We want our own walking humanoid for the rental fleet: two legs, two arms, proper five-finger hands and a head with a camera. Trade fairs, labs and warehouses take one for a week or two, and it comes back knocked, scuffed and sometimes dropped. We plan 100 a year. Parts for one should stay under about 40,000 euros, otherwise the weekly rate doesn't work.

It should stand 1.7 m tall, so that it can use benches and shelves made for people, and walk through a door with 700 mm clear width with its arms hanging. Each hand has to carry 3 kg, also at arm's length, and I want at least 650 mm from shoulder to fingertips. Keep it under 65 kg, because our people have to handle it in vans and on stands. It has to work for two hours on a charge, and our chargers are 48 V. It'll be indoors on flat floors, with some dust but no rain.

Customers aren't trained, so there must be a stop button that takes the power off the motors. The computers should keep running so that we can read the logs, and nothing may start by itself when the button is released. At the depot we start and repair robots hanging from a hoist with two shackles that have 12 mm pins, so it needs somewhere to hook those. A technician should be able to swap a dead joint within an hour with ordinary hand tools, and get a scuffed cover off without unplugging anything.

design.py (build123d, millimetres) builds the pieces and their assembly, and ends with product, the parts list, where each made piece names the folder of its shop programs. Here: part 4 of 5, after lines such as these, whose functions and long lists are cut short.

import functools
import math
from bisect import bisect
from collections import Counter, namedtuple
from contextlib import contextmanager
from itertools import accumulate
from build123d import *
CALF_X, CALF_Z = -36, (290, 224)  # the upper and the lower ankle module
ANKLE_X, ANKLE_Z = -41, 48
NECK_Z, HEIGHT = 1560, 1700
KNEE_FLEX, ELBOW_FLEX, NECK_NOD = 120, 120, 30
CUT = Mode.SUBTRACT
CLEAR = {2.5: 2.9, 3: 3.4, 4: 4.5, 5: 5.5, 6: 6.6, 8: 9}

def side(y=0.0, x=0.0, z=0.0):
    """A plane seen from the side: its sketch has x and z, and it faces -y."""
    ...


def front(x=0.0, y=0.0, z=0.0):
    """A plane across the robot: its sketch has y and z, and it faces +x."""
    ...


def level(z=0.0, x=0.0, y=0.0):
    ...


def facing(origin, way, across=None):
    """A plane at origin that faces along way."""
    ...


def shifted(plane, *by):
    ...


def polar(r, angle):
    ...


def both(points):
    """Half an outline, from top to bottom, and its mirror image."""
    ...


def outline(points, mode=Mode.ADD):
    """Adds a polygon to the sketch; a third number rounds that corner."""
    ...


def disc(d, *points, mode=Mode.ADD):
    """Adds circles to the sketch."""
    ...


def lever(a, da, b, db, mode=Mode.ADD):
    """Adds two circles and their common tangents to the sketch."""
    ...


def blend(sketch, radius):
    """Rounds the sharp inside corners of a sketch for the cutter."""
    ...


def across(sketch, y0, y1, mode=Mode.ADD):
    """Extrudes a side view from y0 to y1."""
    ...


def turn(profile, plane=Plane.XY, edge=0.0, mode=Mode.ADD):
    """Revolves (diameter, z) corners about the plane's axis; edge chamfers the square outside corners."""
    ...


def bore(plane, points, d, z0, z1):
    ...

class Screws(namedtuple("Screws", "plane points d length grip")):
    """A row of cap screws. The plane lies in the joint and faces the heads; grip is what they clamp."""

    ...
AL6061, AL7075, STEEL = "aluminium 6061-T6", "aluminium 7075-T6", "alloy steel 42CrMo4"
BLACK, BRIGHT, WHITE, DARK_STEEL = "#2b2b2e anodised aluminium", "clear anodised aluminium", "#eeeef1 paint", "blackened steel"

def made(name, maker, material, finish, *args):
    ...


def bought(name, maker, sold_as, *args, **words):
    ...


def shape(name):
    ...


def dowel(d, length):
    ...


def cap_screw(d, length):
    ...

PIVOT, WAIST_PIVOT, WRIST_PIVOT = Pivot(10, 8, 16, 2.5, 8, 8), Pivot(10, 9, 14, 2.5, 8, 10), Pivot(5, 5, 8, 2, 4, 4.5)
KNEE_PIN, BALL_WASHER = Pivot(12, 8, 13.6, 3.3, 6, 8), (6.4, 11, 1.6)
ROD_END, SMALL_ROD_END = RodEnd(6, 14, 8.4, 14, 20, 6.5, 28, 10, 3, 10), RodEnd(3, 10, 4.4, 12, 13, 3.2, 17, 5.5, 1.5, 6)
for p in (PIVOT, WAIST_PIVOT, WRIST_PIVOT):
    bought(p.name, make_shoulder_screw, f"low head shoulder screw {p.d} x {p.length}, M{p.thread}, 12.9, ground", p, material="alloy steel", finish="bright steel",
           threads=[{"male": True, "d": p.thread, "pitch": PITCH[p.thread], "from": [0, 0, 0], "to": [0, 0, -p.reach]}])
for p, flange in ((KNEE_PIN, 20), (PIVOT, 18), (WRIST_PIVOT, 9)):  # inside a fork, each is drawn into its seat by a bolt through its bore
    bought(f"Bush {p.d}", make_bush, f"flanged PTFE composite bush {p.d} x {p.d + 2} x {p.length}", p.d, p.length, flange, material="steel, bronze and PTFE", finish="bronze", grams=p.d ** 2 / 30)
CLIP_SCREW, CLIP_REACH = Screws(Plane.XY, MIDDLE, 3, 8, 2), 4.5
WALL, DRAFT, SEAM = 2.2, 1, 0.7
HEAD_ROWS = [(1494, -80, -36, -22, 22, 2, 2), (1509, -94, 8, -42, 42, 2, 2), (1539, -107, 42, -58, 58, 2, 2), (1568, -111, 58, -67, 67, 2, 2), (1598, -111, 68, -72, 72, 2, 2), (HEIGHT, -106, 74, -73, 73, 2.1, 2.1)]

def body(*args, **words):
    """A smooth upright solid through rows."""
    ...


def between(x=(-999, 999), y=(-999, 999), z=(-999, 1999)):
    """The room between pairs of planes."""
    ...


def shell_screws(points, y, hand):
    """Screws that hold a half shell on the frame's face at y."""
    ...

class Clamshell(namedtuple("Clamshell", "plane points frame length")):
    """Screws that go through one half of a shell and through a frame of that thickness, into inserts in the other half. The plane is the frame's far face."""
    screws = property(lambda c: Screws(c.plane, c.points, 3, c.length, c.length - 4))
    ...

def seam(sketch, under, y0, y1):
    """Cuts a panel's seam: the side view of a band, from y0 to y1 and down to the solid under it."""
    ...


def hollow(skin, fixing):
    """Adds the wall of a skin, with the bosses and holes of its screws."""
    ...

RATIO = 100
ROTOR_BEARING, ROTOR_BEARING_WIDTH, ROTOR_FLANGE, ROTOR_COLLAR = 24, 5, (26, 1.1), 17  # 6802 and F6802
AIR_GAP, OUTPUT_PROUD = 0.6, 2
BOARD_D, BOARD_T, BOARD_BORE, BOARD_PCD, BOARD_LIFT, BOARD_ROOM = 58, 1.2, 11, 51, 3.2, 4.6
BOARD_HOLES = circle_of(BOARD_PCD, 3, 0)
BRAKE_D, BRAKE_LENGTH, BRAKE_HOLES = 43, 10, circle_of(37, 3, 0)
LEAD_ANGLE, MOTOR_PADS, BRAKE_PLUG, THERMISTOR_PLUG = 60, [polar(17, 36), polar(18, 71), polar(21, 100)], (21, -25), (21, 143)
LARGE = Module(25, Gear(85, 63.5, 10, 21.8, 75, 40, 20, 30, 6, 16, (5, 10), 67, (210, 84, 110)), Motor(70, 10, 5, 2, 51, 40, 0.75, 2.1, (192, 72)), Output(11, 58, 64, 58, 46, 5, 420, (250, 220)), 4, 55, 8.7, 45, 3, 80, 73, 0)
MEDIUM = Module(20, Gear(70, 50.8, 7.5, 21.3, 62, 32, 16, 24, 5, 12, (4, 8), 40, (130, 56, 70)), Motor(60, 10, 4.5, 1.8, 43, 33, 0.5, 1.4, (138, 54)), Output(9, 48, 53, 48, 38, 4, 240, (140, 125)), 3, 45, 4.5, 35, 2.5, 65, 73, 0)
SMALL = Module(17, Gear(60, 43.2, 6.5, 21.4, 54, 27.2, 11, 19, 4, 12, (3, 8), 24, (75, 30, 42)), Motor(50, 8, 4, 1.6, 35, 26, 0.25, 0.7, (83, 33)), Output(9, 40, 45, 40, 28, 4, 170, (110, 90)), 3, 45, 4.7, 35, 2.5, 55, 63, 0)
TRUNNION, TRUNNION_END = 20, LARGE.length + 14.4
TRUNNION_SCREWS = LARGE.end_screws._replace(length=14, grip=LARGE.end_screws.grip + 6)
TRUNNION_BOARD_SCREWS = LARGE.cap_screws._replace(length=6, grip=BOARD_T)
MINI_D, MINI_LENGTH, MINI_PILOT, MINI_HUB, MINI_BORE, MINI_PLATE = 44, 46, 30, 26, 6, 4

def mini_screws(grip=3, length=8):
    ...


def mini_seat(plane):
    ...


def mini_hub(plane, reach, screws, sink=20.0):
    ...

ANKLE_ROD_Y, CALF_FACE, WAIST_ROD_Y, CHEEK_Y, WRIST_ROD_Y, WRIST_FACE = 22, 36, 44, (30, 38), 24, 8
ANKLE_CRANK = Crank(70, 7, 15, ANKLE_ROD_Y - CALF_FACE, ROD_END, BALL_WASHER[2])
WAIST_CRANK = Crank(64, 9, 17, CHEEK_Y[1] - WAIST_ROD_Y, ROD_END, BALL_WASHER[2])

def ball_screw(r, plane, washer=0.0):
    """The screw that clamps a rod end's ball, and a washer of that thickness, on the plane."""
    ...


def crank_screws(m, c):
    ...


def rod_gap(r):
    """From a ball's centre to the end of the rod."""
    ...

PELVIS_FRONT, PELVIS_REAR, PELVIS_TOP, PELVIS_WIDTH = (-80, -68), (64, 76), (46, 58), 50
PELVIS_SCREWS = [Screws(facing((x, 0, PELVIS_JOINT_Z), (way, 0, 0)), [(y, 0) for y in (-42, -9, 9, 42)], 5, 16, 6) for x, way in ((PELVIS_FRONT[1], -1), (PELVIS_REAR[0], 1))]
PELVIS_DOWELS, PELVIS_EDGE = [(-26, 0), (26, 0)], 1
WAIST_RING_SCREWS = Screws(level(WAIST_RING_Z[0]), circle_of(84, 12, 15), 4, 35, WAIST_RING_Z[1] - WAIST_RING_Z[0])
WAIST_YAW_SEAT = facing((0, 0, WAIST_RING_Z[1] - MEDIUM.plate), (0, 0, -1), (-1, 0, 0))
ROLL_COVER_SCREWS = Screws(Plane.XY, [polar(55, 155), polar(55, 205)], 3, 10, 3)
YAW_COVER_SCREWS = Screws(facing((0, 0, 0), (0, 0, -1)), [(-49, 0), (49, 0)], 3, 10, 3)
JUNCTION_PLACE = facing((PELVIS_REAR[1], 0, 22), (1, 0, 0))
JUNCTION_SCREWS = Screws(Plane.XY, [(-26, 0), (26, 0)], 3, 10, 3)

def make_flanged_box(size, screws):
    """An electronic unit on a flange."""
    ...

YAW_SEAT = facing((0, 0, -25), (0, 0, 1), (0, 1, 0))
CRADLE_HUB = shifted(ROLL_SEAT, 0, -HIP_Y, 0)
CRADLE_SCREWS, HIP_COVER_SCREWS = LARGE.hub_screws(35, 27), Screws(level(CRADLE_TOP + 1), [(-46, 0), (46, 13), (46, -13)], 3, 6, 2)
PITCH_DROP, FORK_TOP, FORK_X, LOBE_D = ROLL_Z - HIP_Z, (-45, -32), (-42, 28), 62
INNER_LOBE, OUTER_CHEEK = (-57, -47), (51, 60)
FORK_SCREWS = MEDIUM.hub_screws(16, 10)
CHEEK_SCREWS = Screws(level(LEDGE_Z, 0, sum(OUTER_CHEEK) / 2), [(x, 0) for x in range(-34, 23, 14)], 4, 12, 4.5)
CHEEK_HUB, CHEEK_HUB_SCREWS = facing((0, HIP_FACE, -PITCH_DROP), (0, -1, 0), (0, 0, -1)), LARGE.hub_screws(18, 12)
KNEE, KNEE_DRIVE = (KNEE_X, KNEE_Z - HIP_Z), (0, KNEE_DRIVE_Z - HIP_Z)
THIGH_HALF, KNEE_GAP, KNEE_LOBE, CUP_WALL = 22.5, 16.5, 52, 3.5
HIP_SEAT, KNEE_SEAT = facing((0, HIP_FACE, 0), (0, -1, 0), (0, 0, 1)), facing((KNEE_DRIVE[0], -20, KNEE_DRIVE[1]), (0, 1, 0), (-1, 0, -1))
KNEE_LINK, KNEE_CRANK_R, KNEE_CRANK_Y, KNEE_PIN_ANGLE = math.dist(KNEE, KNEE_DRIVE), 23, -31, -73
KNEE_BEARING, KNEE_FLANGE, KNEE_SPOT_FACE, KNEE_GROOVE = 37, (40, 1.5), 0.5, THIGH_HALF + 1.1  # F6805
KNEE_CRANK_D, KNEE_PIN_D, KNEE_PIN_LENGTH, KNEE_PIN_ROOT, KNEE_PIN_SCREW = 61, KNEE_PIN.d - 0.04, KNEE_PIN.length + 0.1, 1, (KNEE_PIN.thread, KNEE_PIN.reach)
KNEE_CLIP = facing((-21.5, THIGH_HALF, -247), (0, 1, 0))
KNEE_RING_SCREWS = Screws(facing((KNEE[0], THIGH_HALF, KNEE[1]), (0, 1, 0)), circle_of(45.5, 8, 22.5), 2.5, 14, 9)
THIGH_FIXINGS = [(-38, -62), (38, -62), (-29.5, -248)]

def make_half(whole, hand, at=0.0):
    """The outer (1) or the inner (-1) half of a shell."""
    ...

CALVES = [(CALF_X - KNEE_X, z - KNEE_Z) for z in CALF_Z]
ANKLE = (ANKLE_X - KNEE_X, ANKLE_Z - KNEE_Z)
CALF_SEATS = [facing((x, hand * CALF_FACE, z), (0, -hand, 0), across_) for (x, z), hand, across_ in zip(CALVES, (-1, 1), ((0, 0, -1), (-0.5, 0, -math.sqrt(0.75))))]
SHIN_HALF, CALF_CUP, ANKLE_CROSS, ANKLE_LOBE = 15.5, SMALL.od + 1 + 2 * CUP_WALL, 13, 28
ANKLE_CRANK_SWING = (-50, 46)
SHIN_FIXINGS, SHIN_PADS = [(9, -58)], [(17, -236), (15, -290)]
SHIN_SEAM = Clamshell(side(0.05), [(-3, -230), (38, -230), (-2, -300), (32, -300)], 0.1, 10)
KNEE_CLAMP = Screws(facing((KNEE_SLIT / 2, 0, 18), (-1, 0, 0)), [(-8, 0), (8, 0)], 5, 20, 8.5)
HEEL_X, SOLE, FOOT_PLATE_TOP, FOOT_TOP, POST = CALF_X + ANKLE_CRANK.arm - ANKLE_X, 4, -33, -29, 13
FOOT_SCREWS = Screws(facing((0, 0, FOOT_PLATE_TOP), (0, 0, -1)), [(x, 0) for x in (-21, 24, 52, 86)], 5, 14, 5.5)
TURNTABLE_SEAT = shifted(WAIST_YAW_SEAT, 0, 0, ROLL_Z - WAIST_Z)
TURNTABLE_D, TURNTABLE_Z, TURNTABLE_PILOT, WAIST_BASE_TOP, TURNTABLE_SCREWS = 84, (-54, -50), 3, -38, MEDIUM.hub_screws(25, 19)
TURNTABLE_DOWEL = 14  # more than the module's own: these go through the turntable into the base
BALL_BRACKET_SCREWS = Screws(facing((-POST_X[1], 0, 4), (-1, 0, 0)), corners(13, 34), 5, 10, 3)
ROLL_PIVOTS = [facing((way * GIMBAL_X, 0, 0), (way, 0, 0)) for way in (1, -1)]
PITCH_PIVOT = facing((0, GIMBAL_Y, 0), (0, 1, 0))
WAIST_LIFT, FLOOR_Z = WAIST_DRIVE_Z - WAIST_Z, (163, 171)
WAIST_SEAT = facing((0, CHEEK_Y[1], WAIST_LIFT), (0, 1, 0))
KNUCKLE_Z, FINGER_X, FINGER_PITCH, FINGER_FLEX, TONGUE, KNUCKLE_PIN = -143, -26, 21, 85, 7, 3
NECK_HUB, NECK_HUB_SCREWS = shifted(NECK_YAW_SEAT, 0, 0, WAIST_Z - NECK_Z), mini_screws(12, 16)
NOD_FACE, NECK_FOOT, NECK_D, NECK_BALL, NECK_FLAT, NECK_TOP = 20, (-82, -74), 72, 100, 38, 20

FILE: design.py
NOD_SEAT, NOD_SCREWS = side(NOD_FACE), mini_screws(5, 10)
NECK_FIXING = Clamshell(facing((0, -13, sum(NECK_FOOT) / 2), (0, 1, 0)), [(-13, 0), (13, 0)], 37, 45)
HEAD_ARM_Y, HEAD_PLATE_Z, HEAD_PLATE_X = (25, 30), (42, 50), (-44, 38)
CAMERA, CAMERA_PLACE, CAMERA_SCREWS = (90, 25, 25), facing((HEAD_PLATE_X[0], 0, 56), (-1, 0, 0), (0, -1, 0)), Screws(Plane.XY, [(0, -17), (0, 17)], 3, 8, 3)
SKULL_SCREWS = Screws(front(HEAD_PLATE_X[1]), [(-14, 46), (14, 46)], 3, 10, 4)
NAPE_Z = -3.5
VISOR = [(-130, -45), (-85, -32, 40), (-28, 15, 40), (-14, 52, 12), (-70, 74, 60), (-130, 78)]
CATCH_Y, CATCH_Z, CATCH_X, BARB = 66, (36, 44), -6, 0.7  # the visor's two catches


def make_neck_post():
    z0, z1 = NECK_FOOT
    with BuildPart() as post:
        with BuildSketch(mode=Mode.PRIVATE) as wall:
            outline(both([(18, 0), (18, z0)]))
            disc(MINI_D)
            blend(wall, 10)
        across(wall, NOD_FACE, NOD_FACE + MINI_PLATE)
        with BuildSketch(level(z0)):
            outline(both([(18, NOD_FACE), (18, NECK_FIXING.plane.origin.Y)]))
        extrude(amount=z1 - z0)
        add(between((-18, 18), (NOD_FACE - 4, NOD_FACE), (z1, -26)))
        mini_seat(NOD_SEAT)
        mini_hub(NECK_HUB, z0 - NECK_HUB.origin.Z, NECK_HUB_SCREWS, 0)
        bore(NECK_FIXING.plane, NECK_FIXING.points, CLEAR[3], 0, NECK_FIXING.frame)
    return post.part


def neck_skin(wall=0.0):
    r, ball, low = NECK_D / 2 - wall, NECK_BALL / 2 - wall, NECK_HUB.origin.Z - 6 - wall
    with BuildPart() as skin:
        with BuildSketch(Plane.XZ) as half:
            outline([(0, 0), (0, low), (r, low), (r, 0)])
            disc(2 * ball)
            outline([(0, low), (60, low), (60, NECK_TOP + wall), (0, NECK_TOP + wall)], Mode.INTERSECT)
            blend(half, 30 + wall)
        revolve(axis=Axis.Z)
        add(between(y=(wall - NECK_FLAT, NECK_FLAT - wall)), mode=Mode.INTERSECT)
    return skin.part


@functools.cache
def neck_shell():
    with BuildPart() as shell:
        hollow(neck_skin, NECK_FIXING)
    return shell.part


def make_head_bracket():
    (y0, y1), (z0, z1), (x0, x1) = HEAD_ARM_Y, HEAD_PLATE_Z, HEAD_PLATE_X
    with BuildPart() as bracket:
        with BuildSketch(mode=Mode.PRIVATE) as arm:
            outline(both([(MINI_HUB / 2, z1), (MINI_HUB / 2, 0)]))
            disc(MINI_HUB)
        across(arm, y0, y1)
        with BuildSketch(level(z0)):
            outline([(x0, -10), (-20, -20), (x1, -20), (x1, 20), (MINI_HUB / 2, y1), (-MINI_HUB / 2, y1), (x0, 10)])
            RectangleRounded(40, 24, 6, mode=CUT)
        extrude(amount=z1 - z0)
        add(between((x0, x0 + 6), (-10, 10), (CAMERA_PLACE.origin.Z - 22, CAMERA_PLACE.origin.Z + 22)))
        mini_hub(NOD_SEAT, y0 - NOD_FACE, NOD_SCREWS, 4)
        CAMERA_SCREWS.on(CAMERA_PLACE).tap(6)
        SKULL_SCREWS.tap()
    return bracket.part


@functools.cache
def head_shell():
    skin = lambda wall: body(HEAD_ROWS, (0, NECK_Z), wall, end=(78, "dome"), past=-WALL)
    with BuildPart() as room:
        add(skin(WALL))
        bore(SKULL_SCREWS.plane, SKULL_SCREWS.points, 10, 0, 60)
    with BuildPart() as shell:
        add(skin(0))
        add(room.part, mode=CUT)
        SKULL_SCREWS.clear(60)
        with BuildSketch(mode=Mode.PRIVATE) as ear:
            lever((38, 52), 28, (22, 10), 32)
            lever((38, 52), 25.6, (22, 10), 29.6, CUT)
        under = body(HEAD_ROWS, (0, NECK_Z), SEAM, end=(78, "dome"))
        for hand in (1, -1):
            seam(ear, under, hand * 20, hand * 90)
        with BuildSketch(level(5)):  # room for the neck
            disc(NECK_BALL + 3)
            Rectangle(NECK_BALL + 3, 2 * NECK_FLAT + 2, mode=Mode.INTERSECT)
        extrude(amount=-90, mode=CUT)
        add(between((0, 90), (-NECK_FLAT - 1, NECK_FLAT + 1), (-90, NAPE_Z)), mode=CUT)  # the nape ends on a land
        for angle in (-NECK_NOD, NECK_NOD):
            turn([(0, -20), (NECK_D + 12, -20), (NECK_D + 12, -32), (NECK_D + 3, -50), (NECK_D + 3, -120), (0, -120)], Plane.XY.rotated((0, angle, 0)), mode=CUT)
    return shell.part


def head_piece(mode, catch):
    """One side of the visor's edge, with its half of the catches."""
    with BuildPart() as piece:
        add(head_shell())
        with BuildSketch(mode=Mode.PRIVATE) as visor:
            outline(VISOR)
        across(visor, -90, 90, mode)
        with BuildSketch(level(CATCH_Z[0])):
            for hand in (1, -1):
                outline([(CATCH_X + x, hand * (CATCH_Y + y)) for x, y in catch])
        extrude(amount=CATCH_Z[1] - CATCH_Z[0])
    return piece.part


def make_skull():
    return head_piece(CUT, [(-6, 0.1), (0, 0.1), (0, 3.8), (-6, 3.8)])


def make_visor():
    """It unclips when its sides are squeezed, so that the camera comes out with the head in place."""
    return head_piece(Mode.INTERSECT, [(-30, -2), (-30, 4), (-22, 4), (-22, 0), (0.1, 0), (0.1, 0.1 + BARB), (2, 0.1 + BARB), (6, -1), (6, -2)])


made("Neck post", make_neck_post, AL6061, BLACK)
made("Right neck cover", make_half, "PA12", "#17171a paint", neck_shell, 1)
made("Left neck cover", make_half, "PA12", "#17171a paint", neck_shell, -1)
made("Head bracket", make_head_bracket, AL6061, BLACK)
made("Skull", make_skull, "PA12", "#17171a paint")
made("Visor", make_visor, "resin", "#08080a plastic")  # smoked; the camera sees through it
bought("Depth camera", make_flanged_box, "stereo depth camera 90 x 25 x 25 with inertial unit, USB, 5 V 2 W", CAMERA, CAMERA_SCREWS, material="aluminium", finish=BLACK, grams=75)

# ---------------------------------------------------------------- putting it together
COPIES, BODIES = {}, {"pelvis": []}

JOINS, JOINTS, COUPLES, LOOPS, DRIVES, TOOLS, CABLES = ([] for _ in range(7))
ORDER = [[]]  # the main order, then the groups that are being built aside
X, Y, Z = Vector(1, 0, 0), Vector(0, 1, 0), Vector(0, 0, 1)


class Frame(namedtuple("Frame", "place hand")):
    """Where a link's coordinates lie in the robot; hand is -1 on the left, where y is mirrored."""

    def __call__(self, local):
        p = local if isinstance(local, Plane) else Plane(local)
        return Frame(Plane(self.point(p.origin), self.way(p.x_dir), self.way(p.z_dir)).location, self.hand)

    def point(self, *v):
        x, y, z = Vector(*v)
        return Plane(self.place).from_local_coords((x, y * self.hand, z))

    def way(self, *v):
        return self.point(*v) - self.place.position

    def up(self, z):
        return self(level(z))

    def spin(self, *v):
        """An axis of rotation; it is turned round in the mirror."""
        return self.way(*v) * self.hand

    def flipped(self):
        """For a piece that serves both sides by being turned end for end."""
        return self(Plane.XY.rotated((0, 0, 90 - 90 * self.hand)))

    def name(self, text):
        return f"{'Right' if self.hand > 0 else 'Left'} {text}"


def copy(piece, frame, link):
    COPIES.setdefault(piece, []).append(frame.place)
    BODIES.setdefault(link, []).append(name := f"{piece}-{len(COPIES[piece])}")
    return name


def step(names, way, travel, *further):
    ORDER[-1].append({"put": names, **({"path": [way * travel, *further]} if further else {"from": way, "travel": travel})})


def put(piece, frame, link, way=Z, travel=60):
    """One copy, which comes from way in its own coordinates."""
    step([name := copy(piece, frame, link)], frame.way(way), travel)
    return name


def drive_in(screws, frame, link, *further):
    names = [copy(cap_screw(screws.d, screws.length), frame(screws.plane)(level(screws.grip, *p)), link) for p in screws.points]
    step(names, frame.way(screws.plane.z_dir), screws.length + 2, *further)


@contextmanager
def aside(name, way, travel):
    """What is put inside this block is built as a group, which then goes in."""
    ORDER.append([])
    yield
    steps = ORDER.pop()
    ORDER[-1].append({"group": name, "steps": steps})
    step([f"@{name}"], way, travel)


def pair(first, second, frame, links, way=Z, travel=40, turned=None):
    """The fixed and the moving part of a bought unit, in one step."""
    step(names := [copy(first, frame, links[0]), copy(second, turned or frame, links[1])], frame.way(way), travel)
    return names


def bearing(name, frame, links, way=Z, travel=40):
    return pair(f"{name} outer ring", f"{name} inner ring", frame, links, way, travel)


def hinge(name, on, moves, at, axis, limits=None):
    JOINTS.append({"name": name, "type": "hinge", "on": on, "moves": moves, "at": at, "axis": axis, **({"range": limits} if limits else {})})


def lay_leads(m, at, case):
    """The motor's three leads go through the end plate to the driver's pads; the thermistor's and the brake's go round its edge into their level plugs."""
    top, hole = m.back_z + m.brake, lambda k: Vector(polar(m.lead_r, LEAD_ANGLE)) + Vector(polar(1.2, LEAD_ANGLE - 90 * k))
    edge = lambda r, angle: [(*polar(radius, angle), m.board_z + z) for radius, z in ((29.2, -0.8), (29.5, 1.4), (27.6, 2.8), (r + 2.5, 2.8))]
    for k, (pad_, colour) in enumerate(zip(MOTOR_PADS, ("red rubber", "yellow rubber", "black rubber")), 1):
        lay_cable(at, 1.6, colour, case, hole(k) + Z * (m.end_z - 2), hole(k) + Z * (top + 0.3), (hole(k) + pad_) / 2 + Z * (top + 1.8), (*pad_, m.board_z))
    under = [(*polar(r, angle), top + 1.2) for r, angle in ((m.lead_r + 1, 80), (21, 105), (20, 125), (25, 141))]
    lay_cable(at, 0.8, PALE_CABLE, case, hole(0) + Z * (m.end_z - 2), hole(0) + Z * (top + 0.5), *under, *edge(*THERMISTOR_PLUG))  # a twisted pair, drawn as one
    for k, colour in enumerate(("red rubber", "black rubber") if m.brake else ()):
        angle = BRAKE_PLUG[1] + 4.8 * k - 2.4
        lay_cable(at, 0.8, colour, case, (*polar(BRAKE_D / 2, angle), m.board_z - 8), (*polar(27, angle), m.board_z - 5), *edge(BRAKE_PLUG[0], angle))


def build_module(m, at, out, joint, case, output, axis, last, longer):
    """Builds a module and returns its stator and rotor. out: where its output stands; axis: the way that turns, as seen from the case; longer: what its output's dowels have over the usual."""
    rotor, n, unmirrored = f"{joint} rotor", m.size, Frame(at.place, 1)
    housing = put(f"Motor housing {n}", at, case)
    JOINS.append([stator := put(f"Motor stator {n}", at, case), housing, "glue"])
    with aside(rotor, at.way(Z), 70):
        shaft = put(f"Rotor shaft {m.variant}", at, rotor)
        JOINS.append([magnets := put(f"Motor rotor {n}", at.up(m.stack_z - 2), rotor), shaft, "glue"])
        near = bearing("Front rotor bearing", at.up(m.motor_z + 0.5), (case, rotor), -Z)
        far = bearing("Rear rotor bearing", at.up(m.bearing_z), (case, rotor))
    JOINS.extend([[near[1], shaft, "press"], [far[1], shaft, "press"]])
    put("Wave spring", at.up(m.bearing_z + ROTOR_BEARING_WIDTH), case)
    plate = put(f"End plate {n}", at, case)
    JOINS.append([put("Lead bush", unmirrored(level(m.back_z, *polar(m.lead_r, LEAD_ANGLE))), case, travel=6), plate, "press"])
    if not last:
        drive_in(m.end_screws, at, case)
    JOINS.append([generator := put(f"Wave generator {n}", at, rotor, -Z), shaft, "press"])
    with aside(f"{joint} gear", at.way(-Z), 100):
        ring = pair(f"Output bearing outer ring {n}", f"Output bearing inner ring {n}", at, (case, output), turned=out)[1]
        for p in m.cup_dowels:
            press(dowel(*m.gear.dowel), Frame(out.place, 1)(level(m.cup_z - m.pin_depth, *p)), output, ring, Z, 12)
        for p in m.hub_dowels:
            press(dowel(m.pin, m.gear.dowel[1] + longer), out(level(-OUTPUT_PROUD - m.pin - longer, *p)), output, ring, -Z, 12)
        cup = put(f"Flexspline {n}", out, output)
        tube = put(f"Cable tube {m.variant}", out, output, travel=90)
        drive_in(m.cup_screws, out, output)
        press("Tube seal", out.up(m.seal_z), output, tube, Z, 70)
        put(f"Gear housing {n}", at, case, travel=100)  # its two joints get liquid gasket, which isn't drawn
        put(f"Circular spline {n}", at, case, travel=70)
    drive_in(m.stack, at, case)
    if m.brake:
        JOINS.append([pair("Brake body", "Brake disc", at.up(m.back_z), (case, rotor))[1], shaft, "glue"])
        drive_in(m.brake_screws, at, case)
        step([copy("Board spacer", at(level(m.back_z + BOARD_LIFT, *p)), case) for p in BOARD_HOLES], at.way(Z), 20)
    JOINS.append([put("Motor encoder ring", at.up(m.back_z + m.brake), rotor), shaft, "glue"])
    put("Driver board", at.up(m.board_z), case)
    JOINS.append([put("Output encoder ring", at.up(m.board_z + BOARD_T), output), tube, "glue"])
    if last:
        last()
    else:
        cap = put(m.cap, at.up(m.back_z), case)
        drive_in(m.cap_screws, at, case)
        if "crank" not in joint:  # the harness runs through this module
            put("Grommet", at.up(m.length), case, travel=5)
        elif m != SMALL:
            press("Hole plug 9", at.up(m.length + 0.8), case, cap, travel=5)
    lay_leads(m, unmirrored, case)
    hinge(rotor, case, rotor, at.point(0, 0, m.stack_z), axis)
    COUPLES.append({"follows": rotor, "drive": joint, "ratio": -RATIO, "between": [generator, cup], "unit": True})
    return [stator, magnets]


def copies(piece):
    return [place * shape(piece) for place in COPIES[piece]]


# ---------------------------------------------------------------- harness
# Each run: diameter, sheath, then its points, each on the link named before it. A limb's y counts outward from its middle.
# A run is two thin-walled FEP cores (200 C) and a CAN pair in a braid 0.2 thick: 0.5 mm2 is 3 across, 0.75 is 3.4, 1 is 4, 1.5 is 5, 2.5 is 6,
# and the trunk's four of 2.5 are 7. Where the room is tight the cores run singly: 1.5 mm2 is 2.2 across, 2.5 is 2.7, 6 is 4 and 10 is 5.5.
DARK_CABLE, PALE_CABLE, RED_CABLE = "black rubber", "#dcdce0 plastic", "red rubber"
LEG_RUNS = {
    "hub to hip roll": (6, DARK_CABLE, "pelvis", (90.5, -102, 898), (107, -98, 900), (135, -75, 906), (165.5, -60, 908.5), (181.5, -39.5, 905.5), (181, -23, 902.5), (174.5, -13, 901.5), (157, -4.5, 900)),
    "hip roll to hip yaw": (6, DARK_CABLE, "pelvis", (157, 4.5, 900), (181, 11.5, 914), (197.5, 12, 910), (206.5, 9, 895.5), (202, 3.5, 878), (186.5, -0.5, 869.5), (155, 0, 876), (115, 0, 876), "hip cradle", (72, 0, 876),
        (55.5, -0.5, 879), (47.5, -0.5, 885.5), (43, 0, 896.5), (48, 2.5, 929), (43.5, -5, 947), (33.5, -13.5, 953.5), (21, -20.5, 950.5), (4.5, -24, 932)),
    "hip yaw to hip pitch": (6, PALE_CABLE, "hip cradle", (-4.5, -24, 932), (-14.5, -40, 955), (-16, -37, 972), (-12, -23, 982.5), (-4.5, -4.5, 978.5), (1, 5, 958.5), (0, 0, 930), (0, 0, 890), "hip fork", (0, 0, 845),
        (2, -1.5, 826), (11, -5.5, 814), (31.5, -16.5, 808.5), (48.5, -34.5, 805.5), (53, -58, 790.5), (42.5, -89, 768), (20, -92.5, 753), (9, -85, 746), (2, -69.5, 743), "thigh", (0, -57, 743)),
    "hip pitch feed, plus": (2.7, RED_CABLE, "thigh", (-1.4, -57, 744), (-1.6, -48.2, 743.5), (-1.7, -44.4, 741.1), (-1.8, -41.9, 736.5), (-2.1, -42.2, 728.2), (-4.5, -44, 721)),
    "hip pitch feed, return": (2.7, DARK_CABLE, "thigh", (1.4, -57, 744), (0.8, -48.2, 743.4), (1.2, -44.3, 740.9), (2, -42.1, 736.6), (3, -42.6, 727.8), (4.5, -44, 721)),
    "hip pitch feed, CAN": (1.8, PALE_CABLE, "thigh", (0, -57, 741.5), (1.5, -52.5, 741.8), (2.2, -46.6, 740.4), (2.2, -43.2, 736.2), (1, -42.5, 729.1), (0, -42, 726)),
    "hip pitch to knee": (6, PALE_CABLE, "thigh", (0, -41, 716), (0, -41, 709.5), (0, -38.5, 695), (-0.5, -32.5, 686), (-1, -23.5, 681), (0, 9.5, 680), (-0.5, 39.5, 684), (0.5, 58.5, 682), (4.5, 70, 672.5), (9, 73, 659),
        (14, 66, 640)),
    "knee to upper ankle": (5, PALE_CABLE, "thigh", (20, 66, 634), (27.5, 70, 620), (28, 71, 599), (16, 66, 579), (4, 55, 566), (-3, 40, 555), (-10, 29, 536), (-14.5, 26, 512), (-14.5, 26, 503), (-14.5, 26, 496),
        (-14.5, 26, 489), (-14.5, 26, 461.5), (-22, 18, 440), (-17, 10, 410), "shin", (-22.5, 6.5, 382.5), (-20.5, 13, 360.5), (-25.5, 19.5, 342.5), (-31.5, 29.5, 331), (-40.5, 40, 316)),
    "upper to lower ankle, plus": (2.2, RED_CABLE, "shin", (-31.5, 40, 316), (-26.5, 34.5, 322.5), (-19, 27, 323.5), (-9.5, 19.5, 313.5), (-2.5, 18.5, 297.5), (-5, 20, 278), (-9.5, 18.5, 262.5), (-11.5, 2.5, 259),
        (-11.5, -13.5, 258), (-16.5, -28, 256), (-27, -40, 248)),
    "upper to lower ankle, return": (2.2, DARK_CABLE, "shin", (-38, 40, 316), (-32, 34, 325.5), (-19, 28.5, 326), (-8.5, 22.5, 314.5), (-2, 21.5, 298), (-3, 22.5, 276.5), (-8, 16.5, 260), (-11.5, 1.5, 255.5), (-11, -14, 255.5),
        (-13, -28, 253), (-19, -40, 244)),
    "upper to lower ankle, CAN": (1.8, PALE_CABLE, "shin", (-34.5, 39, 309), (-33.5, 38, 313.5), (-28.5, 36, 323.5), (-21, 33.5, 324.5), (-9.5, 29.5, 310), (-3.5, 26, 295.5), (-5, 24, 274), (-7, 18.5, 258.5),
        (-8, 3, 257), (-10, -17.5, 257), (-14, -29.5, 255), (-22, -37.5, 245), (-26, -39.5, 240)),
}
ARM_RUNS = {
    "shoulder pitch to roll": (3.4, DARK_CABLE, "torso", (-24, -163.5, 1362), (-30, -178, 1355.5), (-24.5, -189, 1350), (-11.5, -191, 1348), (-1, -181, 1351), (0, -159.7, 1358.9), (0, -117.5, 1374.2), "shoulder",
        (0.5, -71.5, 1391), (-3.5, -57.5, 1395.5), (-16, -50.5, 1399), (-30, -45, 1401.5), (-36.5, -34.5, 1404.5), (-40.5, -19, 1409), (-40.5, -7, 1414), (-35, -1, 1416.5), "shoulder yoke", (-22, 1, 1417.5), (15, 0, 1417),
        (44.5, 0, 1417.5), (58.5, 0, 1419), (65.5, 0, 1415), (69, -1, 1407), (68, -3, 1398.5), (65.5, -4.5, 1393)),
    "shoulder roll to arm yaw": (3.4, DARK_CABLE, "shoulder yoke", (62, 4.5, 1391), (57.2, 3.8, 1381.4), (47.7, 3.4, 1374.6), (30, 1.7, 1373.3), (13.7, 0.3, 1372.1), (3.2, -0.6, 1364.2), (0.2, -0.5, 1349.7), "upper arm",
        (0, 0, 1300), (0.1, 0.4, 1274.6), (0.1, 0.4, 1263.5), (1.7, -0.5, 1256), (1.4, -1.3, 1246.1), (-2.4, -1.1, 1240.6), (-8.4, -0.4, 1238.2), (-15.2, 0.8, 1239.6), (-19.7, 2, 1243.7), (-23, 4.5, 1254.5)),
    "arm yaw to elbow": (3.4, DARK_CABLE, "upper arm", (-22, -4.5, 1254), (-16.5, -7, 1246), (-8, -11, 1240), (-1.5, -17.5, 1231.5), (-2, -28.5, 1223), (-4.5, -39, 1212)),
    "elbow to twist": (3, DARK_CABLE, "upper arm", (4.5, -40, 1209), (4, -43, 1201), (1.5, -42.5, 1190.5), (-0.5, -36, 1184.5), (0, -22, 1184), (0, 0, 1185), "cuff", (0, 30, 1186), (0, 43, 1186), (0, 52, 1180), (0, 55, 1167),
        (0, 54.5, 1152), (0, 47, 1140), (0, 34, 1136.5), (0, 15.5, 1137.5), (0, 4, 1132), (-1, 0, 1119), "forearm", (0, 0, 1080), (0, 1, 1048.5), (0, -1.5, 1037), (0, -9.5, 1030), (0, -24.5, 1021), (-1, -40, 1023.5),
        (-1.5, -44.5, 1034.5), (-1.5, -37.5, 1044), (0, -19, 1043)),
    "twist to upper wrist": (3, DARK_CABLE, "forearm", (0, 19, 1042), (0, 28.5, 1036), (0, 34, 1024)),
    "upper to lower wrist": (3, DARK_CABLE, "forearm", (0, 34, 986), (8.5, 31.5, 977.5), (16, 28, 976.5), (28.5, 18.5, 986.5), (31, 0, 990), (29, -18, 990), (17, -31, 988.5), (6.5, -33.5, 983.5), (0, -34, 974)),
    "wrist to hand": (3, DARK_CABLE, "forearm", (0, -34, 936), (5.5, -34, 925.5), (16, -31, 919), (30, -24, 916.5), (38.5, -12.5, 909.5), "hand", (44.5, -4, 896), (38, 0, 886.5), (24, 0, 882)),
}
SIDE_RUNS = {
    "power board to shoulder": (4, DARK_CABLE, "torso", (-68, 47, 1206), (-79, 47, 1206), (-97, 50.5, 1213.5), (-101, 60, 1239), (-85, 72, 1290), (-68, 76, 1330), (-48, 75, 1346), (-34, 77, 1350), (-24, 81.5, 1354)),
    "motion computer to fan": (1.5, DARK_CABLE, "torso", (68, 38.5, 1351), (65, 45, 1351), (61, 51, 1351), (56, 55.5, 1351)),
    "fan back to motion computer": (1.5, DARK_CABLE, "torso", (56, 55.5, 1353), (61, 51, 1353), (65, 45, 1353), (68, 38.5, 1353)),
}
TRUNK_RUNS = {
    "battery to power board": (4, RED_CABLE, "torso", (60.5, -70, 1213.5), (61, -90, 1213.5), (53, -107, 1215), (30, -112, 1220), (-30, -112, 1230), (-68, -103, 1238), (-97, -82, 1243), (-97, -64.5, 1243), (-91.5, -57, 1243),
        (-79, -53, 1243.5), (-68, -53, 1243.5)),
    "power board back to battery": (4, DARK_CABLE, "torso", (-68, -53, 1236.5), (-79, -53, 1236.5), (-93, -57, 1236.5), (-98.5, -65, 1236.5), (-97, -82.5, 1236.5), (-68, -103, 1232), (-30, -112, 1224), (30, -112, 1214),
        (53, -107, 1209), (60.5, -90, 1206.5), (60.5, -70, 1206.5)),
    "power board to contactor A": (5.5, RED_CABLE, "torso", (-66, -43, 1270), (-67, -53, 1279), (-65.5, -70, 1298.5), (-56.5, -78.5, 1313.5), (-36.5, -82.5, 1320), (-6.5, -75, 1320), (4, -56.5, 1325), (5, -42, 1329)),
    "contactor A to B": (5.5, RED_CABLE, "torso", (7, -22, 1329), (9.5, -0.5, 1329), (7, 22, 1329)),
    "contactor B to power board": (5.5, RED_CABLE, "torso", (5, 42, 1329), (4, 58, 1324.5), (-7, 75.5, 1319.5), (-37.5, 82, 1320), (-56.5, 78.5, 1314.5), (-66, 70, 1298), (-67, 53, 1279), (-66, 43, 1270)),
    "power board to contactor link": (1.8, RED_CABLE, "torso", (-68, -6.5, 1257), (-77, -6.5, 1257), (-90.5, -13, 1261), (-83, -45, 1283), (-68, -65, 1309), (-55, -73, 1322), (-30, -70, 1326), (0, -60, 1335),
        (13, -42, 1337), (12, -28, 1334), (7, -22, 1329)),
    "power board to coil A": (3, DARK_CABLE, "torso", (-68, -3, 1257), (-77, -3, 1257), (-94.5, -11, 1261), (-86.5, -46.5, 1283), (-70.5, -67.5, 1312.5), (-51.5, -72, 1330), (-36, -62, 1337), (-28, -49, 1337)),
    "power board to coil B": (3, DARK_CABLE, "torso", (-68, 5, 1257), (-77, 5, 1257), (-95, 12.5, 1262.5), (-86, 45.5, 1282.5), (-70.5, 67.5, 1312.5), (-51.5, 72, 1330), (-36, 62, 1337), (-28, 49, 1337)),
    "power board to resistor": (2.3, RED_CABLE, "torso", (-68, 55, 1241.5), (-75, 55, 1241.5), (-90, 60.5, 1236), (-82, 74.5, 1218.5), (-67.5, 79, 1216.5), (-62.5, 80.5, 1219.5), (-59, 82, 1227)),
    "resistor back to power board": (2.3, DARK_CABLE, "torso", (-59, 82, 1277), (-66.5, 84, 1290), (-74, 77.5, 1292.5), (-79.5, 67, 1280.5), (-90.5, 59, 1253.5), (-75, 55, 1246.5), (-68, 55, 1246.5)),
    "trunk to pelvis hub": (7, DARK_CABLE, "torso", (-68, -15, 1175.5), (-46, -15, 1175.5), (-37, -15, 1175.5), (-28, -15, 1175.5), (0, -14, 1170), (19.5, -7.5, 1144.5), (0.5, 1, 1097.5), "gimbal", (-1, -0.5, 1040.5), "waist",
        (0, 0, 975), "pelvis", (0, 0, 925), (0, 0, 876), (3.5, 0, 851), (27.5, -0.5, 826), (95, 0, 827.5), (114.5, -0.5, 857), (112.5, -0.5, 874.5), (90.5, 0, 896)),
    "left leg's plug to trunk, plus": (2.7, RED_CABLE, "torso", (-68, -10, 1207.5), (-79, -10, 1207.5), (-92, -12, 1204), (-98, -15, 1191), (-92, -17, 1178), (-80, -16.5, 1174), (-68, -16.5, 1174)),
    "left leg's plug to trunk, return": (2.7, DARK_CABLE, "torso", (-68, -10, 1200.5), (-79, -10, 1200.5), (-89, -11, 1197), (-93, -13.5, 1188.5), (-88.5, -16, 1180), (-78, -16.5, 1176.5), (-68, -16.5, 1177)),
    "right leg's plug to trunk, plus": (2.7, RED_CABLE, "torso", (-68, 10, 1207.5), (-79, 10, 1207.5), (-92, 6, 1204), (-98, -3, 1191), (-92, -10, 1178), (-80, -13.5, 1174), (-68, -13.5, 1174)),
    "right leg's plug to trunk, return": (2.7, DARK_CABLE, "torso", (-68, 10, 1200.5), (-79, 10, 1200.5), (-89, 6, 1197), (-93, -2, 1188), (-88, -9, 1180), (-78, -13, 1177), (-68, -13.5, 1177)),
    "CAN plug to trunk": (2.5, DARK_CABLE, "torso", (-66, -24, 1196), (-73, -24, 1196), (-91, -26.5, 1189.5), (-89, -22.5, 1174.5), (-68, -17, 1175.5)),
    "power board to right waist drive": (5, DARK_CABLE, "torso", (-68, 28, 1207), (-79, 28, 1207), (-98.5, 34, 1203.5), (-107, 51, 1194.5), (-78, 90, 1165), (-60, 113.5, 1150), (-42, 120.5, 1142.5), (-25, 118, 1139)),
    "power board to left waist drive": (5, DARK_CABLE, "torso", (-68, 28, 1197), (-79, 28, 1197), (-97.5, 24, 1191.5), (-105, 12.5, 1181), (-87.5, -19.5, 1157.5), (-78.5, -70.5, 1155.5), (-62.5, -110.5, 1148.5),
        (-42, -120, 1142.5), (-25, -118, 1139)),
    "hub to waist yaw": (6, DARK_CABLE, "pelvis", (83, 11, 882.5), (78.5, 11.5, 865.5), (68, 11, 854), (50, 9.5, 850.5), (33, 6.5, 860), (24, 4.5, 871)),
    "power board to neck yaw": (3, DARK_CABLE, "torso", (-68, -28, 1207), (-78, -28, 1207), (-91, -29.5, 1214.5), (-91, -36, 1250), (-88, -62, 1300), (-70, -74, 1360), (-50, -74, 1384), (-25, -58, 1400), (-8, -44, 1413),
        (-1.5, -36.5, 1426), (0, -28, 1430), (0, -19, 1430)),
    "neck yaw to neck pitch": (3, DARK_CABLE, "torso", (0, 19, 1430), (-0.5, 32, 1428), (-0.5, 37, 1422), (-0.5, 37, 1412.5), (-0.5, 27, 1403), (0, 10, 1405.5), (0, 1.5, 1413), (0, 0, 1426), "neck", (0, 0, 1482), (0, -1, 1499),
        (0, -12, 1515), (0, -20, 1528), (0, -22, 1541)),
    "power board to vision computer": (3.5, DARK_CABLE, "torso", (-68, 12, 1276), (-76, 12.5, 1284), (-80, 15, 1294.5)),
    "power board to motion computer": (5, DARK_CABLE, "torso", (-68, -18, 1277), (-83, -22.5, 1278.5), (-91, -30.5, 1282), (-95, -55.5, 1295), (-76.5, -83.5, 1318.5), (-52, -90, 1319), (-25, -82, 1312), (8, -56, 1311),
        (27.5, -27.5, 1322), (39, -17, 1335), (50.5, -14, 1342)),
    "motion to vision computer": (4, DARK_CABLE, "torso", (50.5, 14, 1362), (20, 14, 1363), (-20, 14, 1365), (-50.5, 14, 1365)),
    "stop button to power board": (3.5, DARK_CABLE, "torso", (47, 30, 1139), (45.5, 19.5, 1145.5), (38.5, 11.5, 1157.5), (5, 13, 1172), (-45, 14, 1168), (-75, 17, 1172), (-88, 19, 1192), (-97, 20, 1231), (-91, 21.5, 1251),
        (-77, 22, 1257), (-68, 22, 1257)),
    "power button to battery": (3, DARK_CABLE, "torso", (54, -40, 1139), (46.5, -36.5, 1145.5), (43.5, -31.5, 1154.5), (53, -22, 1171), (62, -20, 1187.5)),
    "charge socket to battery": (4, DARK_CABLE, "torso", (54, 0, 1139), (44.5, -1.5, 1148.5), (42.5, -2, 1157), (49.5, -2, 1175.5), (62, 0, 1187.5)),
    # It lies in two open loops: one over the deck for the neck's yaw, one in the head for its pitch
    "vision computer to camera": (2.5, DARK_CABLE, "torso", (-50.5, -14, 1365), (-39, -15, 1371), (-28, -29, 1392), (-29, -48, 1413), (-24, -66, 1427), (-15, -62, 1440), (-9, -46, 1447), (-8, -33, 1457),
        "neck", (-5, -29, 1480), (-9, -26, 1503), (-21, -17, 1532), (-28, -9, 1571), "head", (-25, -23, 1587), (-17, -29, 1602), (-20, -30, 1613), (-31, -28, 1619), (-43.5, -26, 1616)),
}

# Range in degrees, rated and peak torque in N m, degrees a second.
# Each range is the joint's own, and the controller keeps the links apart within it: forearms and hands from hips, arms from the head, leg from leg, chin from collar
# (22 degrees down), ankle rods from the thigh (the last 15 degrees of the knee need the toes up), and no full roll at full pitch in ankle and waist
AXES = {
    "hip roll": ((-20, 45), 52, 150, 300), "hip yaw": ((-45, 45), 35, 82, 300), "hip pitch": ((-30, 100), 52, 157, 336), "knee": ((0, KNEE_FLEX), 52, 157, 336),
    "ankle pitch": ((-42, 38), 34, 98, 300), "ankle roll": ((-20, 20), 11, 31, 300),
    "waist yaw": ((-90, 90), 35, 82, 180), "waist roll": ((-20, 20), 48, 112, 120), "waist pitch": ((-30, 30), 70, 150, 120),
    "shoulder pitch": ((-160, 160), 35, 82, 150), "shoulder roll": ((-10, 150), 35, 82, 150), "arm yaw": ((-90, 90), 17, 49, 180), "elbow": ((0, ELBOW_FLEX), 17, 49, 180),
    "forearm twist": ((-90, 90), 5, 11, 180), "wrist pitch": ((-35, 35), 8, 18, 180), "wrist roll": ((-35, 35), 6, 14, 180),
    "neck yaw": ((-90, 90), 5, 11, 120), "neck pitch": ((-NECK_NOD, NECK_NOD), 5, 11, 120),
    "finger": ((0, FINGER_FLEX), 0.4, 0.7, 200), "thumb swing": ((0, 60), 0.5, 0.8, 130), "thumb": ((0, 30), 0.7, 1.2, 130),
}


def axis(kind, name, on, moves, frame, at, way, by, **more):
    limits, rated, peak, speed = AXES[kind]
    hinge(name, on, moves, frame.point(at), frame.spin(way), limits)
    DRIVES.append({"joint": name, "by": by, "rated": rated, "peak": peak, "speed": speed, **more})


def module(m, at, joint, case, output, turns, out=None, last=None, longer=0):
    """Builds a module aside and screws it to its seat."""
    with aside(f"{joint} module", at.way(Z), 110):
        by = build_module(m, at, out or at, joint, case, output, turns, last, longer)
    drive_in(m.mount, at, case)
    return by


def mini(at, case, output, way=Z):
    return pair("Small actuator case", "Small actuator output", at, (case, output), way, 60)


def press(piece, frame, link, into, way=Z, travel=40):
    JOINS.append([name := put(piece, frame, link, way, travel), into, "press"])
    return name


def push_rod(piece, r, frame, name, crank, base, low, high, way, screw=None):
    """A rod that stands from the ball at low, on base, up to the ball at high, on its crank. With screw, the side of that ball's screw head, a washer lies under it."""
    foot, span = frame(level(low[2], *low[:2])), high[2] - low[2]
    if screw:
        put("Ball washer", frame(facing(Vector(high) - screw * (r.width / 2 + BALL_WASHER[2]), screw)), crank, travel=5)
    with aside(name, frame.way(way), 50):
        put(piece, foot.up(rod_gap(r)), name)
        for z, sense, link in ((0, 1, base), (span, -1, crank)):
            put(f"Lock nut M{r.d}", foot(facing((0, 0, z + sense * rod_gap(r)), (0, 0, -sense))), name)
            pair(f"Rod end eye M{r.d}", f"Rod end ball M{r.d}", foot(facing((0, 0, z), (0, 1, 0), (0, 0, sense))), (name, link), -X)
    # Each ball turns all round its screw, and tilts only as far as its rod end is sold for
    JOINTS.append({"name": name, "type": "ball", "on": crank, "moves": name, "at": frame.point(high), "axis": frame.way(Z), "range": (-45, 45), "slack": True})
    LOOPS.append({"between": [name, base], "type": "ball", "at": frame.point(low), "axis": frame.way(Y)})


def clamp_ball(r, frame, link, at, way, washer=0.0):
    plane = facing(Vector(at) - way * (r.width / 2 + washer), way)
    drive_in(ball_screw(r, plane, washer), frame, link)


def pivot(p, frame, link):
    put(p.name, frame, link, travel=p.length + p.reach + 2)


def bush(p, frame, link, into):
    """Its flange lies on the plane, toward the cross."""
    press(f"Bush {p.d}", frame, link, into, -Z, p.length + 1)


def screwed_shells(name, frame, link, points, y):
    for half, hand in (("inner", -1), ("outer", 1)):
        put(frame.name(f"{name} {half} shell"), frame, link, Y * hand, 90)
        drive_in(shell_screws(points, y, hand), frame, link)


def with_inserts(piece, screws, frame, link):
    with aside(f"{piece} with inserts", frame.way(-screws.plane.z_dir), 200):
        shell = put(piece, frame, link)
        for p in screws.points:
            press("Insert M3", frame(screws.plane)(level(0, *p)), link, shell, Z, 8)  # knurled and melted in
    return shell


def clamshells(name, fixing, frame, link):
    with_inserts(frame.name(f"{name} outer shell"), fixing.screws, frame, link)
    put(frame.name(f"{name} inner shell"), frame, link, -Y, 70)
    drive_in(fixing.screws, frame, link)


def clip(d, frame, link):
    put(f"Cable clip {d}", frame, link, travel=15)
    drive_in(CLIP_SCREW, frame, link)


def sideways(plane):
    """The same plane, on both sides of the middle."""
    return plane, facing(plane.origin - (0, 2 * plane.origin.Y, 0), -plane.z_dir)


def build_shin(shin):
    n, link, ankle = shin.name, shin.name("shin"), shin(level(ANKLE[1], ANKLE[0]))
    cross, foot, cranks = n("ankle cross"), n("foot"), (n("upper ankle crank"), n("lower ankle crank"))
    frame = put(n("shin frame"), shin, link)
    outputs = [shin(facing(plane.origin, plane.z_dir)) for plane in CALF_SEATS]
    motors = [module(SMALL, shin(plane), crank, link, crank, shin.spin(Y), out) for plane, crank, out in zip(CALF_SEATS, cranks, outputs)]
    for plane in sideways(side(-ANKLE_CROSS)):
        bush(PIVOT, ankle(plane), link, frame)
    put("Ankle cross", ankle, cross, -Z)
    for plane in sideways(side(-ANKLE_CROSS)):
        pivot(PIVOT, ankle(plane), cross)
    rolls = [facing((way * ANKLE_CROSS, 0, 0), (way, 0, 0)) for way in (1, -1)]
    with aside(n("ankle bracket"), -Z, 60):
        bracket = put("Ankle bracket", ankle, foot)
        for plane in rolls:
            bush(PIVOT, ankle(plane), foot, bracket)
    for plane in rolls:
        pivot(PIVOT, ankle(plane), cross)
    press("Heel shaft", ankle(side(0, HEEL_X)), foot, bracket)
    with aside(n("foot plate"), -Z, 30):
        plate = put("Foot plate", ankle, foot)
        JOINS.append([put("Foot cover", ankle, foot), plate, "glue"])
    drive_in(FOOT_SCREWS, ankle, foot)
    JOINS.append([put("Sole", ankle.up(-ANKLE_Z), foot, -Z), plate, "glue"])
    clamshells("shin", SHIN_SEAM, shin, link)
    for hand in (-1, 1):
        drive_in(shell_screws(SHIN_FIXINGS, SHIN_HALF, hand), shin, link)
    for out, crank, (x, z) in zip(outputs, cranks, CALVES):
        put("Ankle crank", out, crank, -Z, 20)
        drive_in(crank_screws(SMALL, ANKLE_CRANK), out, crank)
        hinge(crank, link, crank, shin.point(x, 0, z), shin.spin(Y), ANKLE_CRANK_SWING)
    for k, piece, way in ((1, "Short ankle rod", 1), (0, "Long ankle rod", -1)):
        low, high = ((HEEL_X, way * ANKLE_ROD_Y, z) for z in (0, CALF_Z[k] - ANKLE_Z))
        push_rod(piece, ROD_END, ankle, n(piece.lower()), cranks[k], foot, low, high, X, -Y * way)
        clamp_ball(ROD_END, ankle, foot, low, Y * way)
        clamp_ball(ROD_END, ankle, cranks[k], high, -Y * way, ANKLE_CRANK.washer)
    axis("ankle pitch", n("ankle pitch"), link, cross, ankle, (0, 0, 0), Y, motors[0], **{"with": n("ankle roll")})
    axis("ankle roll", n("ankle roll"), cross, foot, ankle, (0, 0, 0), X, motors[1], **{"with": n("ankle pitch")})
    return frame


def build_leg(thigh):
    """Returns the hip pitch motor."""
    n, link, shin, crank = thigh.name, thigh.name("thigh"), thigh.name("shin"), thigh.name("knee crank")
    knee, hip, pin = thigh(level(KNEE[1], KNEE[0])), thigh(HIP_SEAT), Vector(math.cos(math.radians(KNEE_PIN_ANGLE)), 0, math.sin(math.radians(KNEE_PIN_ANGLE)))

    def trunnion():
        drive_in(TRUNNION_BOARD_SCREWS, hip, link)
        cap = put("Trunnion cap", hip, link)
        press("Trunnion bush", hip.up(TRUNNION_END), link, cap, travel=20)
        drive_in(TRUNNION_SCREWS, hip, link)

    frame = put(n("thigh frame"), thigh, link)
    hip_motor = module(LARGE, hip, n("hip pitch"), link, n("hip fork"), -thigh.spin(Y), thigh(shifted(CHEEK_HUB, 0, 0, PITCH_DROP)), trunnion)
    out = thigh(facing(KNEE_SEAT.origin, KNEE_SEAT.z_dir, pin))
    knee_motor = module(LARGE, thigh(KNEE_SEAT), crank, link, crank, -thigh.spin(Y), out)
    put("Knee drive crank", out, crank, -Z, 20)
    drive_in(LARGE.hub_screws(), out, crank)
    with aside(shin, -Z, 80):
        eye = build_shin(knee)
    spindle, (inner, outer) = knee(facing((0, 0, 0), Y, pin)), sideways(side(-KNEE_GAP))
    with aside(n("knee shaft"), knee.way(-Y), 70):
        shaft = put("Knee shaft", spindle, shin)
        bearing("Knee bearing", knee(inner), (link, shin), -Z, 60)
        press("Knee key", spindle, shin, shaft, X, 10)
    bearing("Knee bearing", knee(outer), (link, shin))
    JOINS.append([put("Knee circlip", spindle.up(KNEE_GROOVE + 0.05), shin), shaft, "snap"])
    drive_in(KNEE_CLAMP, knee, shin)
    JOINS.append([eye, shaft, "clamp"])
    put("Knee ring", knee(facing((0, THIGH_HALF, 0), Y)), link)
    drive_in(KNEE_RING_SCREWS, thigh, link)
    along = Vector(KNEE[0] - KNEE_DRIVE[0], 0, KNEE[1] - KNEE_DRIVE[1])
    for way, name in ((1, n("rear knee link")), (-1, n("front knee link"))):
        top = thigh(facing(Vector(KNEE_DRIVE[0], KNEE_CRANK_Y, KNEE_DRIVE[1]) + pin * (way * KNEE_CRANK_R), -Y, along))
        with aside(name, top.way(Z), 20):
            bar = put("Knee link", top.up(1), name)
            for x in (0, KNEE_LINK):
                bush(KNEE_PIN, top(level(0, x)), name, bar)
        for x, on in ((0, crank), (KNEE_LINK, shin)):
            put("Knee pin screw, nylon patch", top(level(KNEE_PIN_LENGTH, x)), on, travel=10)
        hinge(name, crank, name, top.point(0, 0, 4), thigh.spin(Y), (0, KNEE_FLEX))
        LOOPS.append({"between": [name, shin], "at": top.point(KNEE_LINK, 0, 4), "axis": thigh.way(Y)})
    clip(5, thigh(KNEE_CLIP), link)
    screwed_shells("thigh", thigh, link, THIGH_FIXINGS, THIGH_HALF)
    hinge(crank, link, crank, out.point(0, 0, 0), -thigh.spin(Y), (0, KNEE_FLEX))
    axis("knee", n("knee"), link, shin, knee, (0, 0, 0), -Y, knee_motor)
    return hip_motor


def build_pelvis(pelvis, hips):
    put("Pelvis rear plate", pelvis, "pelvis")
    for hip in hips:
        n, cradle, fork = hip.name, hip.name("hip cradle"), hip.name("hip fork")
        by = module(LARGE, hip(CRADLE_HUB), n("hip roll"), "pelvis", cradle, hip.spin(X))
        axis("hip roll", n("hip roll"), "pelvis", cradle, hip, (0, 0, 0), X, by)
        put("Hip roll cover", cover := hip(front(PELVIS_REAR[1])), "pelvis", travel=100)
        drive_in(ROLL_COVER_SCREWS, cover, "pelvis")
        put("Hip cradle", hip, cradle, -X)
        drive_in(CRADLE_SCREWS, hip(CRADLE_HUB), cradle, -X * 5, Z * 70)
        by = module(MEDIUM, hip(YAW_SEAT), n("hip yaw"), cradle, fork, hip.spin(Z))
        axis("hip yaw", n("hip yaw"), cradle, fork, hip, (0, 0, 0), Z, by)
        put("Hip yaw cover", hip, cradle)
        drive_in(HIP_COVER_SCREWS, hip, cradle)
        with aside(fork, -Z, 30):
            part = put(n("hip fork"), hip, fork)
            rings = bearing("Hip pitch bearing", hip(side(INNER_LOBE[0] + 9, 0, -PITCH_DROP)), (fork, n("thigh")))
            JOINS.append([rings[0], part, "press"])
        drive_in(FORK_SCREWS, hip(YAW_SEAT), fork)
    with aside("pelvis top", -X, 30):
        top = put("Pelvis top plate", pelvis, "pelvis")
        for row in PELVIS_SCREWS:
            for p in PELVIS_DOWELS:
                press("Dowel 4x16", pelvis(row.plane)(level(-9, *p)), "pelvis", top, Z, 20)
        put("Waist yaw cover", under := pelvis.up(PELVIS_TOP[0]), "pelvis", -Z)
        drive_in(YAW_COVER_SCREWS, under, "pelvis")
    drive_in(PELVIS_SCREWS[1], pelvis, "pelvis")
    plate = put("Pelvis front plate", pelvis, "pelvis", -X)
    drive_in(PELVIS_SCREWS[0], pelvis, "pelvis")
    for hip in hips:
        JOINS.append([bearing("Hip roll bearing", hip(front(PELVIS_FRONT[0])), ("pelvis", hip.name("hip cradle")), -Z)[0], plate, "press"])
    put("Inertial unit", pelvis(JUNCTION_PLACE), "pelvis")
    drive_in(JUNCTION_SCREWS, pelvis(JUNCTION_PLACE), "pelvis")
    with aside("waist ring", Z, 100):
        put("Waist ring", pelvis(WAIST_YAW_SEAT), "pelvis")
        by = module(MEDIUM, pelvis(WAIST_YAW_SEAT), "waist yaw", "pelvis", "waist", Z, longer=TURNTABLE_DOWEL)
    drive_in(WAIST_RING_SCREWS, pelvis, "pelvis")
    axis("waist yaw", "waist yaw", "pelvis", "waist", pelvis, WAIST_YAW_SEAT.origin, Z, by)


def hang_leg(hip):
    n, fork, thigh = hip.name, hip.name("hip fork"), hip.up(-PITCH_DROP)
    with aside(n("leg"), hip.way(Y), 130):
        by = build_leg(thigh)
    cheek = put(n("hip cheek"), hip, fork, Y)  # it is screwed to the module first and finds its place on the fork, so that the two bearings lie in line
    drive_in(CHEEK_HUB_SCREWS, hip(CHEEK_HUB), fork)
    drive_in(CHEEK_SCREWS, hip, fork)
    press("Hole plug 28", thigh(facing((0, OUTER_CHEEK[1] + 0.8, 0), Y)), fork, cheek)
    axis("hip pitch", n("hip pitch"), fork, n("thigh"), thigh, (0, 0, 0), Y, by)


def build_waist(waist, sides):
    table = put("Turntable", waist(TURNTABLE_SEAT), "waist", -Z)
    press("Cable bush", waist.up(TURNTABLE_Z[1] + TURNTABLE_PILOT), "waist", table, travel=12)
    base = put("Waist base", waist, "waist")
    drive_in(TURNTABLE_SCREWS, waist(TURNTABLE_SEAT), "waist")
    put("Gimbal block", waist, "gimbal", travel=90)
    for plane in ROLL_PIVOTS:
        JOINS.append([bearing("Waist bearing", waist(plane).up(1), ("waist", "gimbal"))[0], base, "press"])
        pivot(WAIST_PIVOT, waist(plane), "gimbal")
    with aside("ball bracket", -X, 30):
        bracket = put("Ball bracket", waist, "waist")
        press("Waist ball shaft", waist(side(0, -WAIST_CRANK.arm)), "waist", bracket, travel=70)
    drive_in(BALL_BRACKET_SCREWS, waist, "waist")
    motors = []
    for half in sides:
        crank, at = half.name("waist crank"), half(facing(WAIST_SEAT.origin, Y, -X))
        with aside(half.name("waist drive"), half.way(Y), 60):
            cheek = put("Waist cheek", half.flipped(), "torso")
            motors.append(module(MEDIUM, half(WAIST_SEAT), crank, "torso", crank, Y, at))
            put("Waist crank", at, crank, -Z, 20)
            drive_in(crank_screws(MEDIUM, WAIST_CRANK), at, crank)
        JOINS.append([bearing("Waist bearing", half(PITCH_PIVOT).up(1), ("torso", "gimbal"))[0], cheek, "press"])
        pivot(WAIST_PIVOT, half(PITCH_PIVOT), "gimbal")
        hinge(crank, "torso", crank, at.point(0, 0, 0), Y, (-45, 34))
        low, high = ((-WAIST_CRANK.arm, WAIST_ROD_Y, z) for z in (0, WAIST_LIFT))
        push_rod("Waist rod", ROD_END, half, half.name("waist rod"), crank, "waist", low, high, Y, Y)
        clamp_ball(ROD_END, half, "waist", low, Y)
        clamp_ball(ROD_END, half, crank, high, Y, WAIST_CRANK.washer)
    axis("waist roll", "waist roll", "waist", "gimbal", waist, (0, 0, 0), X, motors[0], **{"with": "waist pitch"})
    axis("waist pitch", "waist pitch", "gimbal", "torso", waist, (0, 0, 0), Y, motors[1], **{"with": "waist roll"})


def fit(piece, frame, screws):
    put(piece, frame, "torso", travel=130)
    drive_in(screws, frame, "torso")
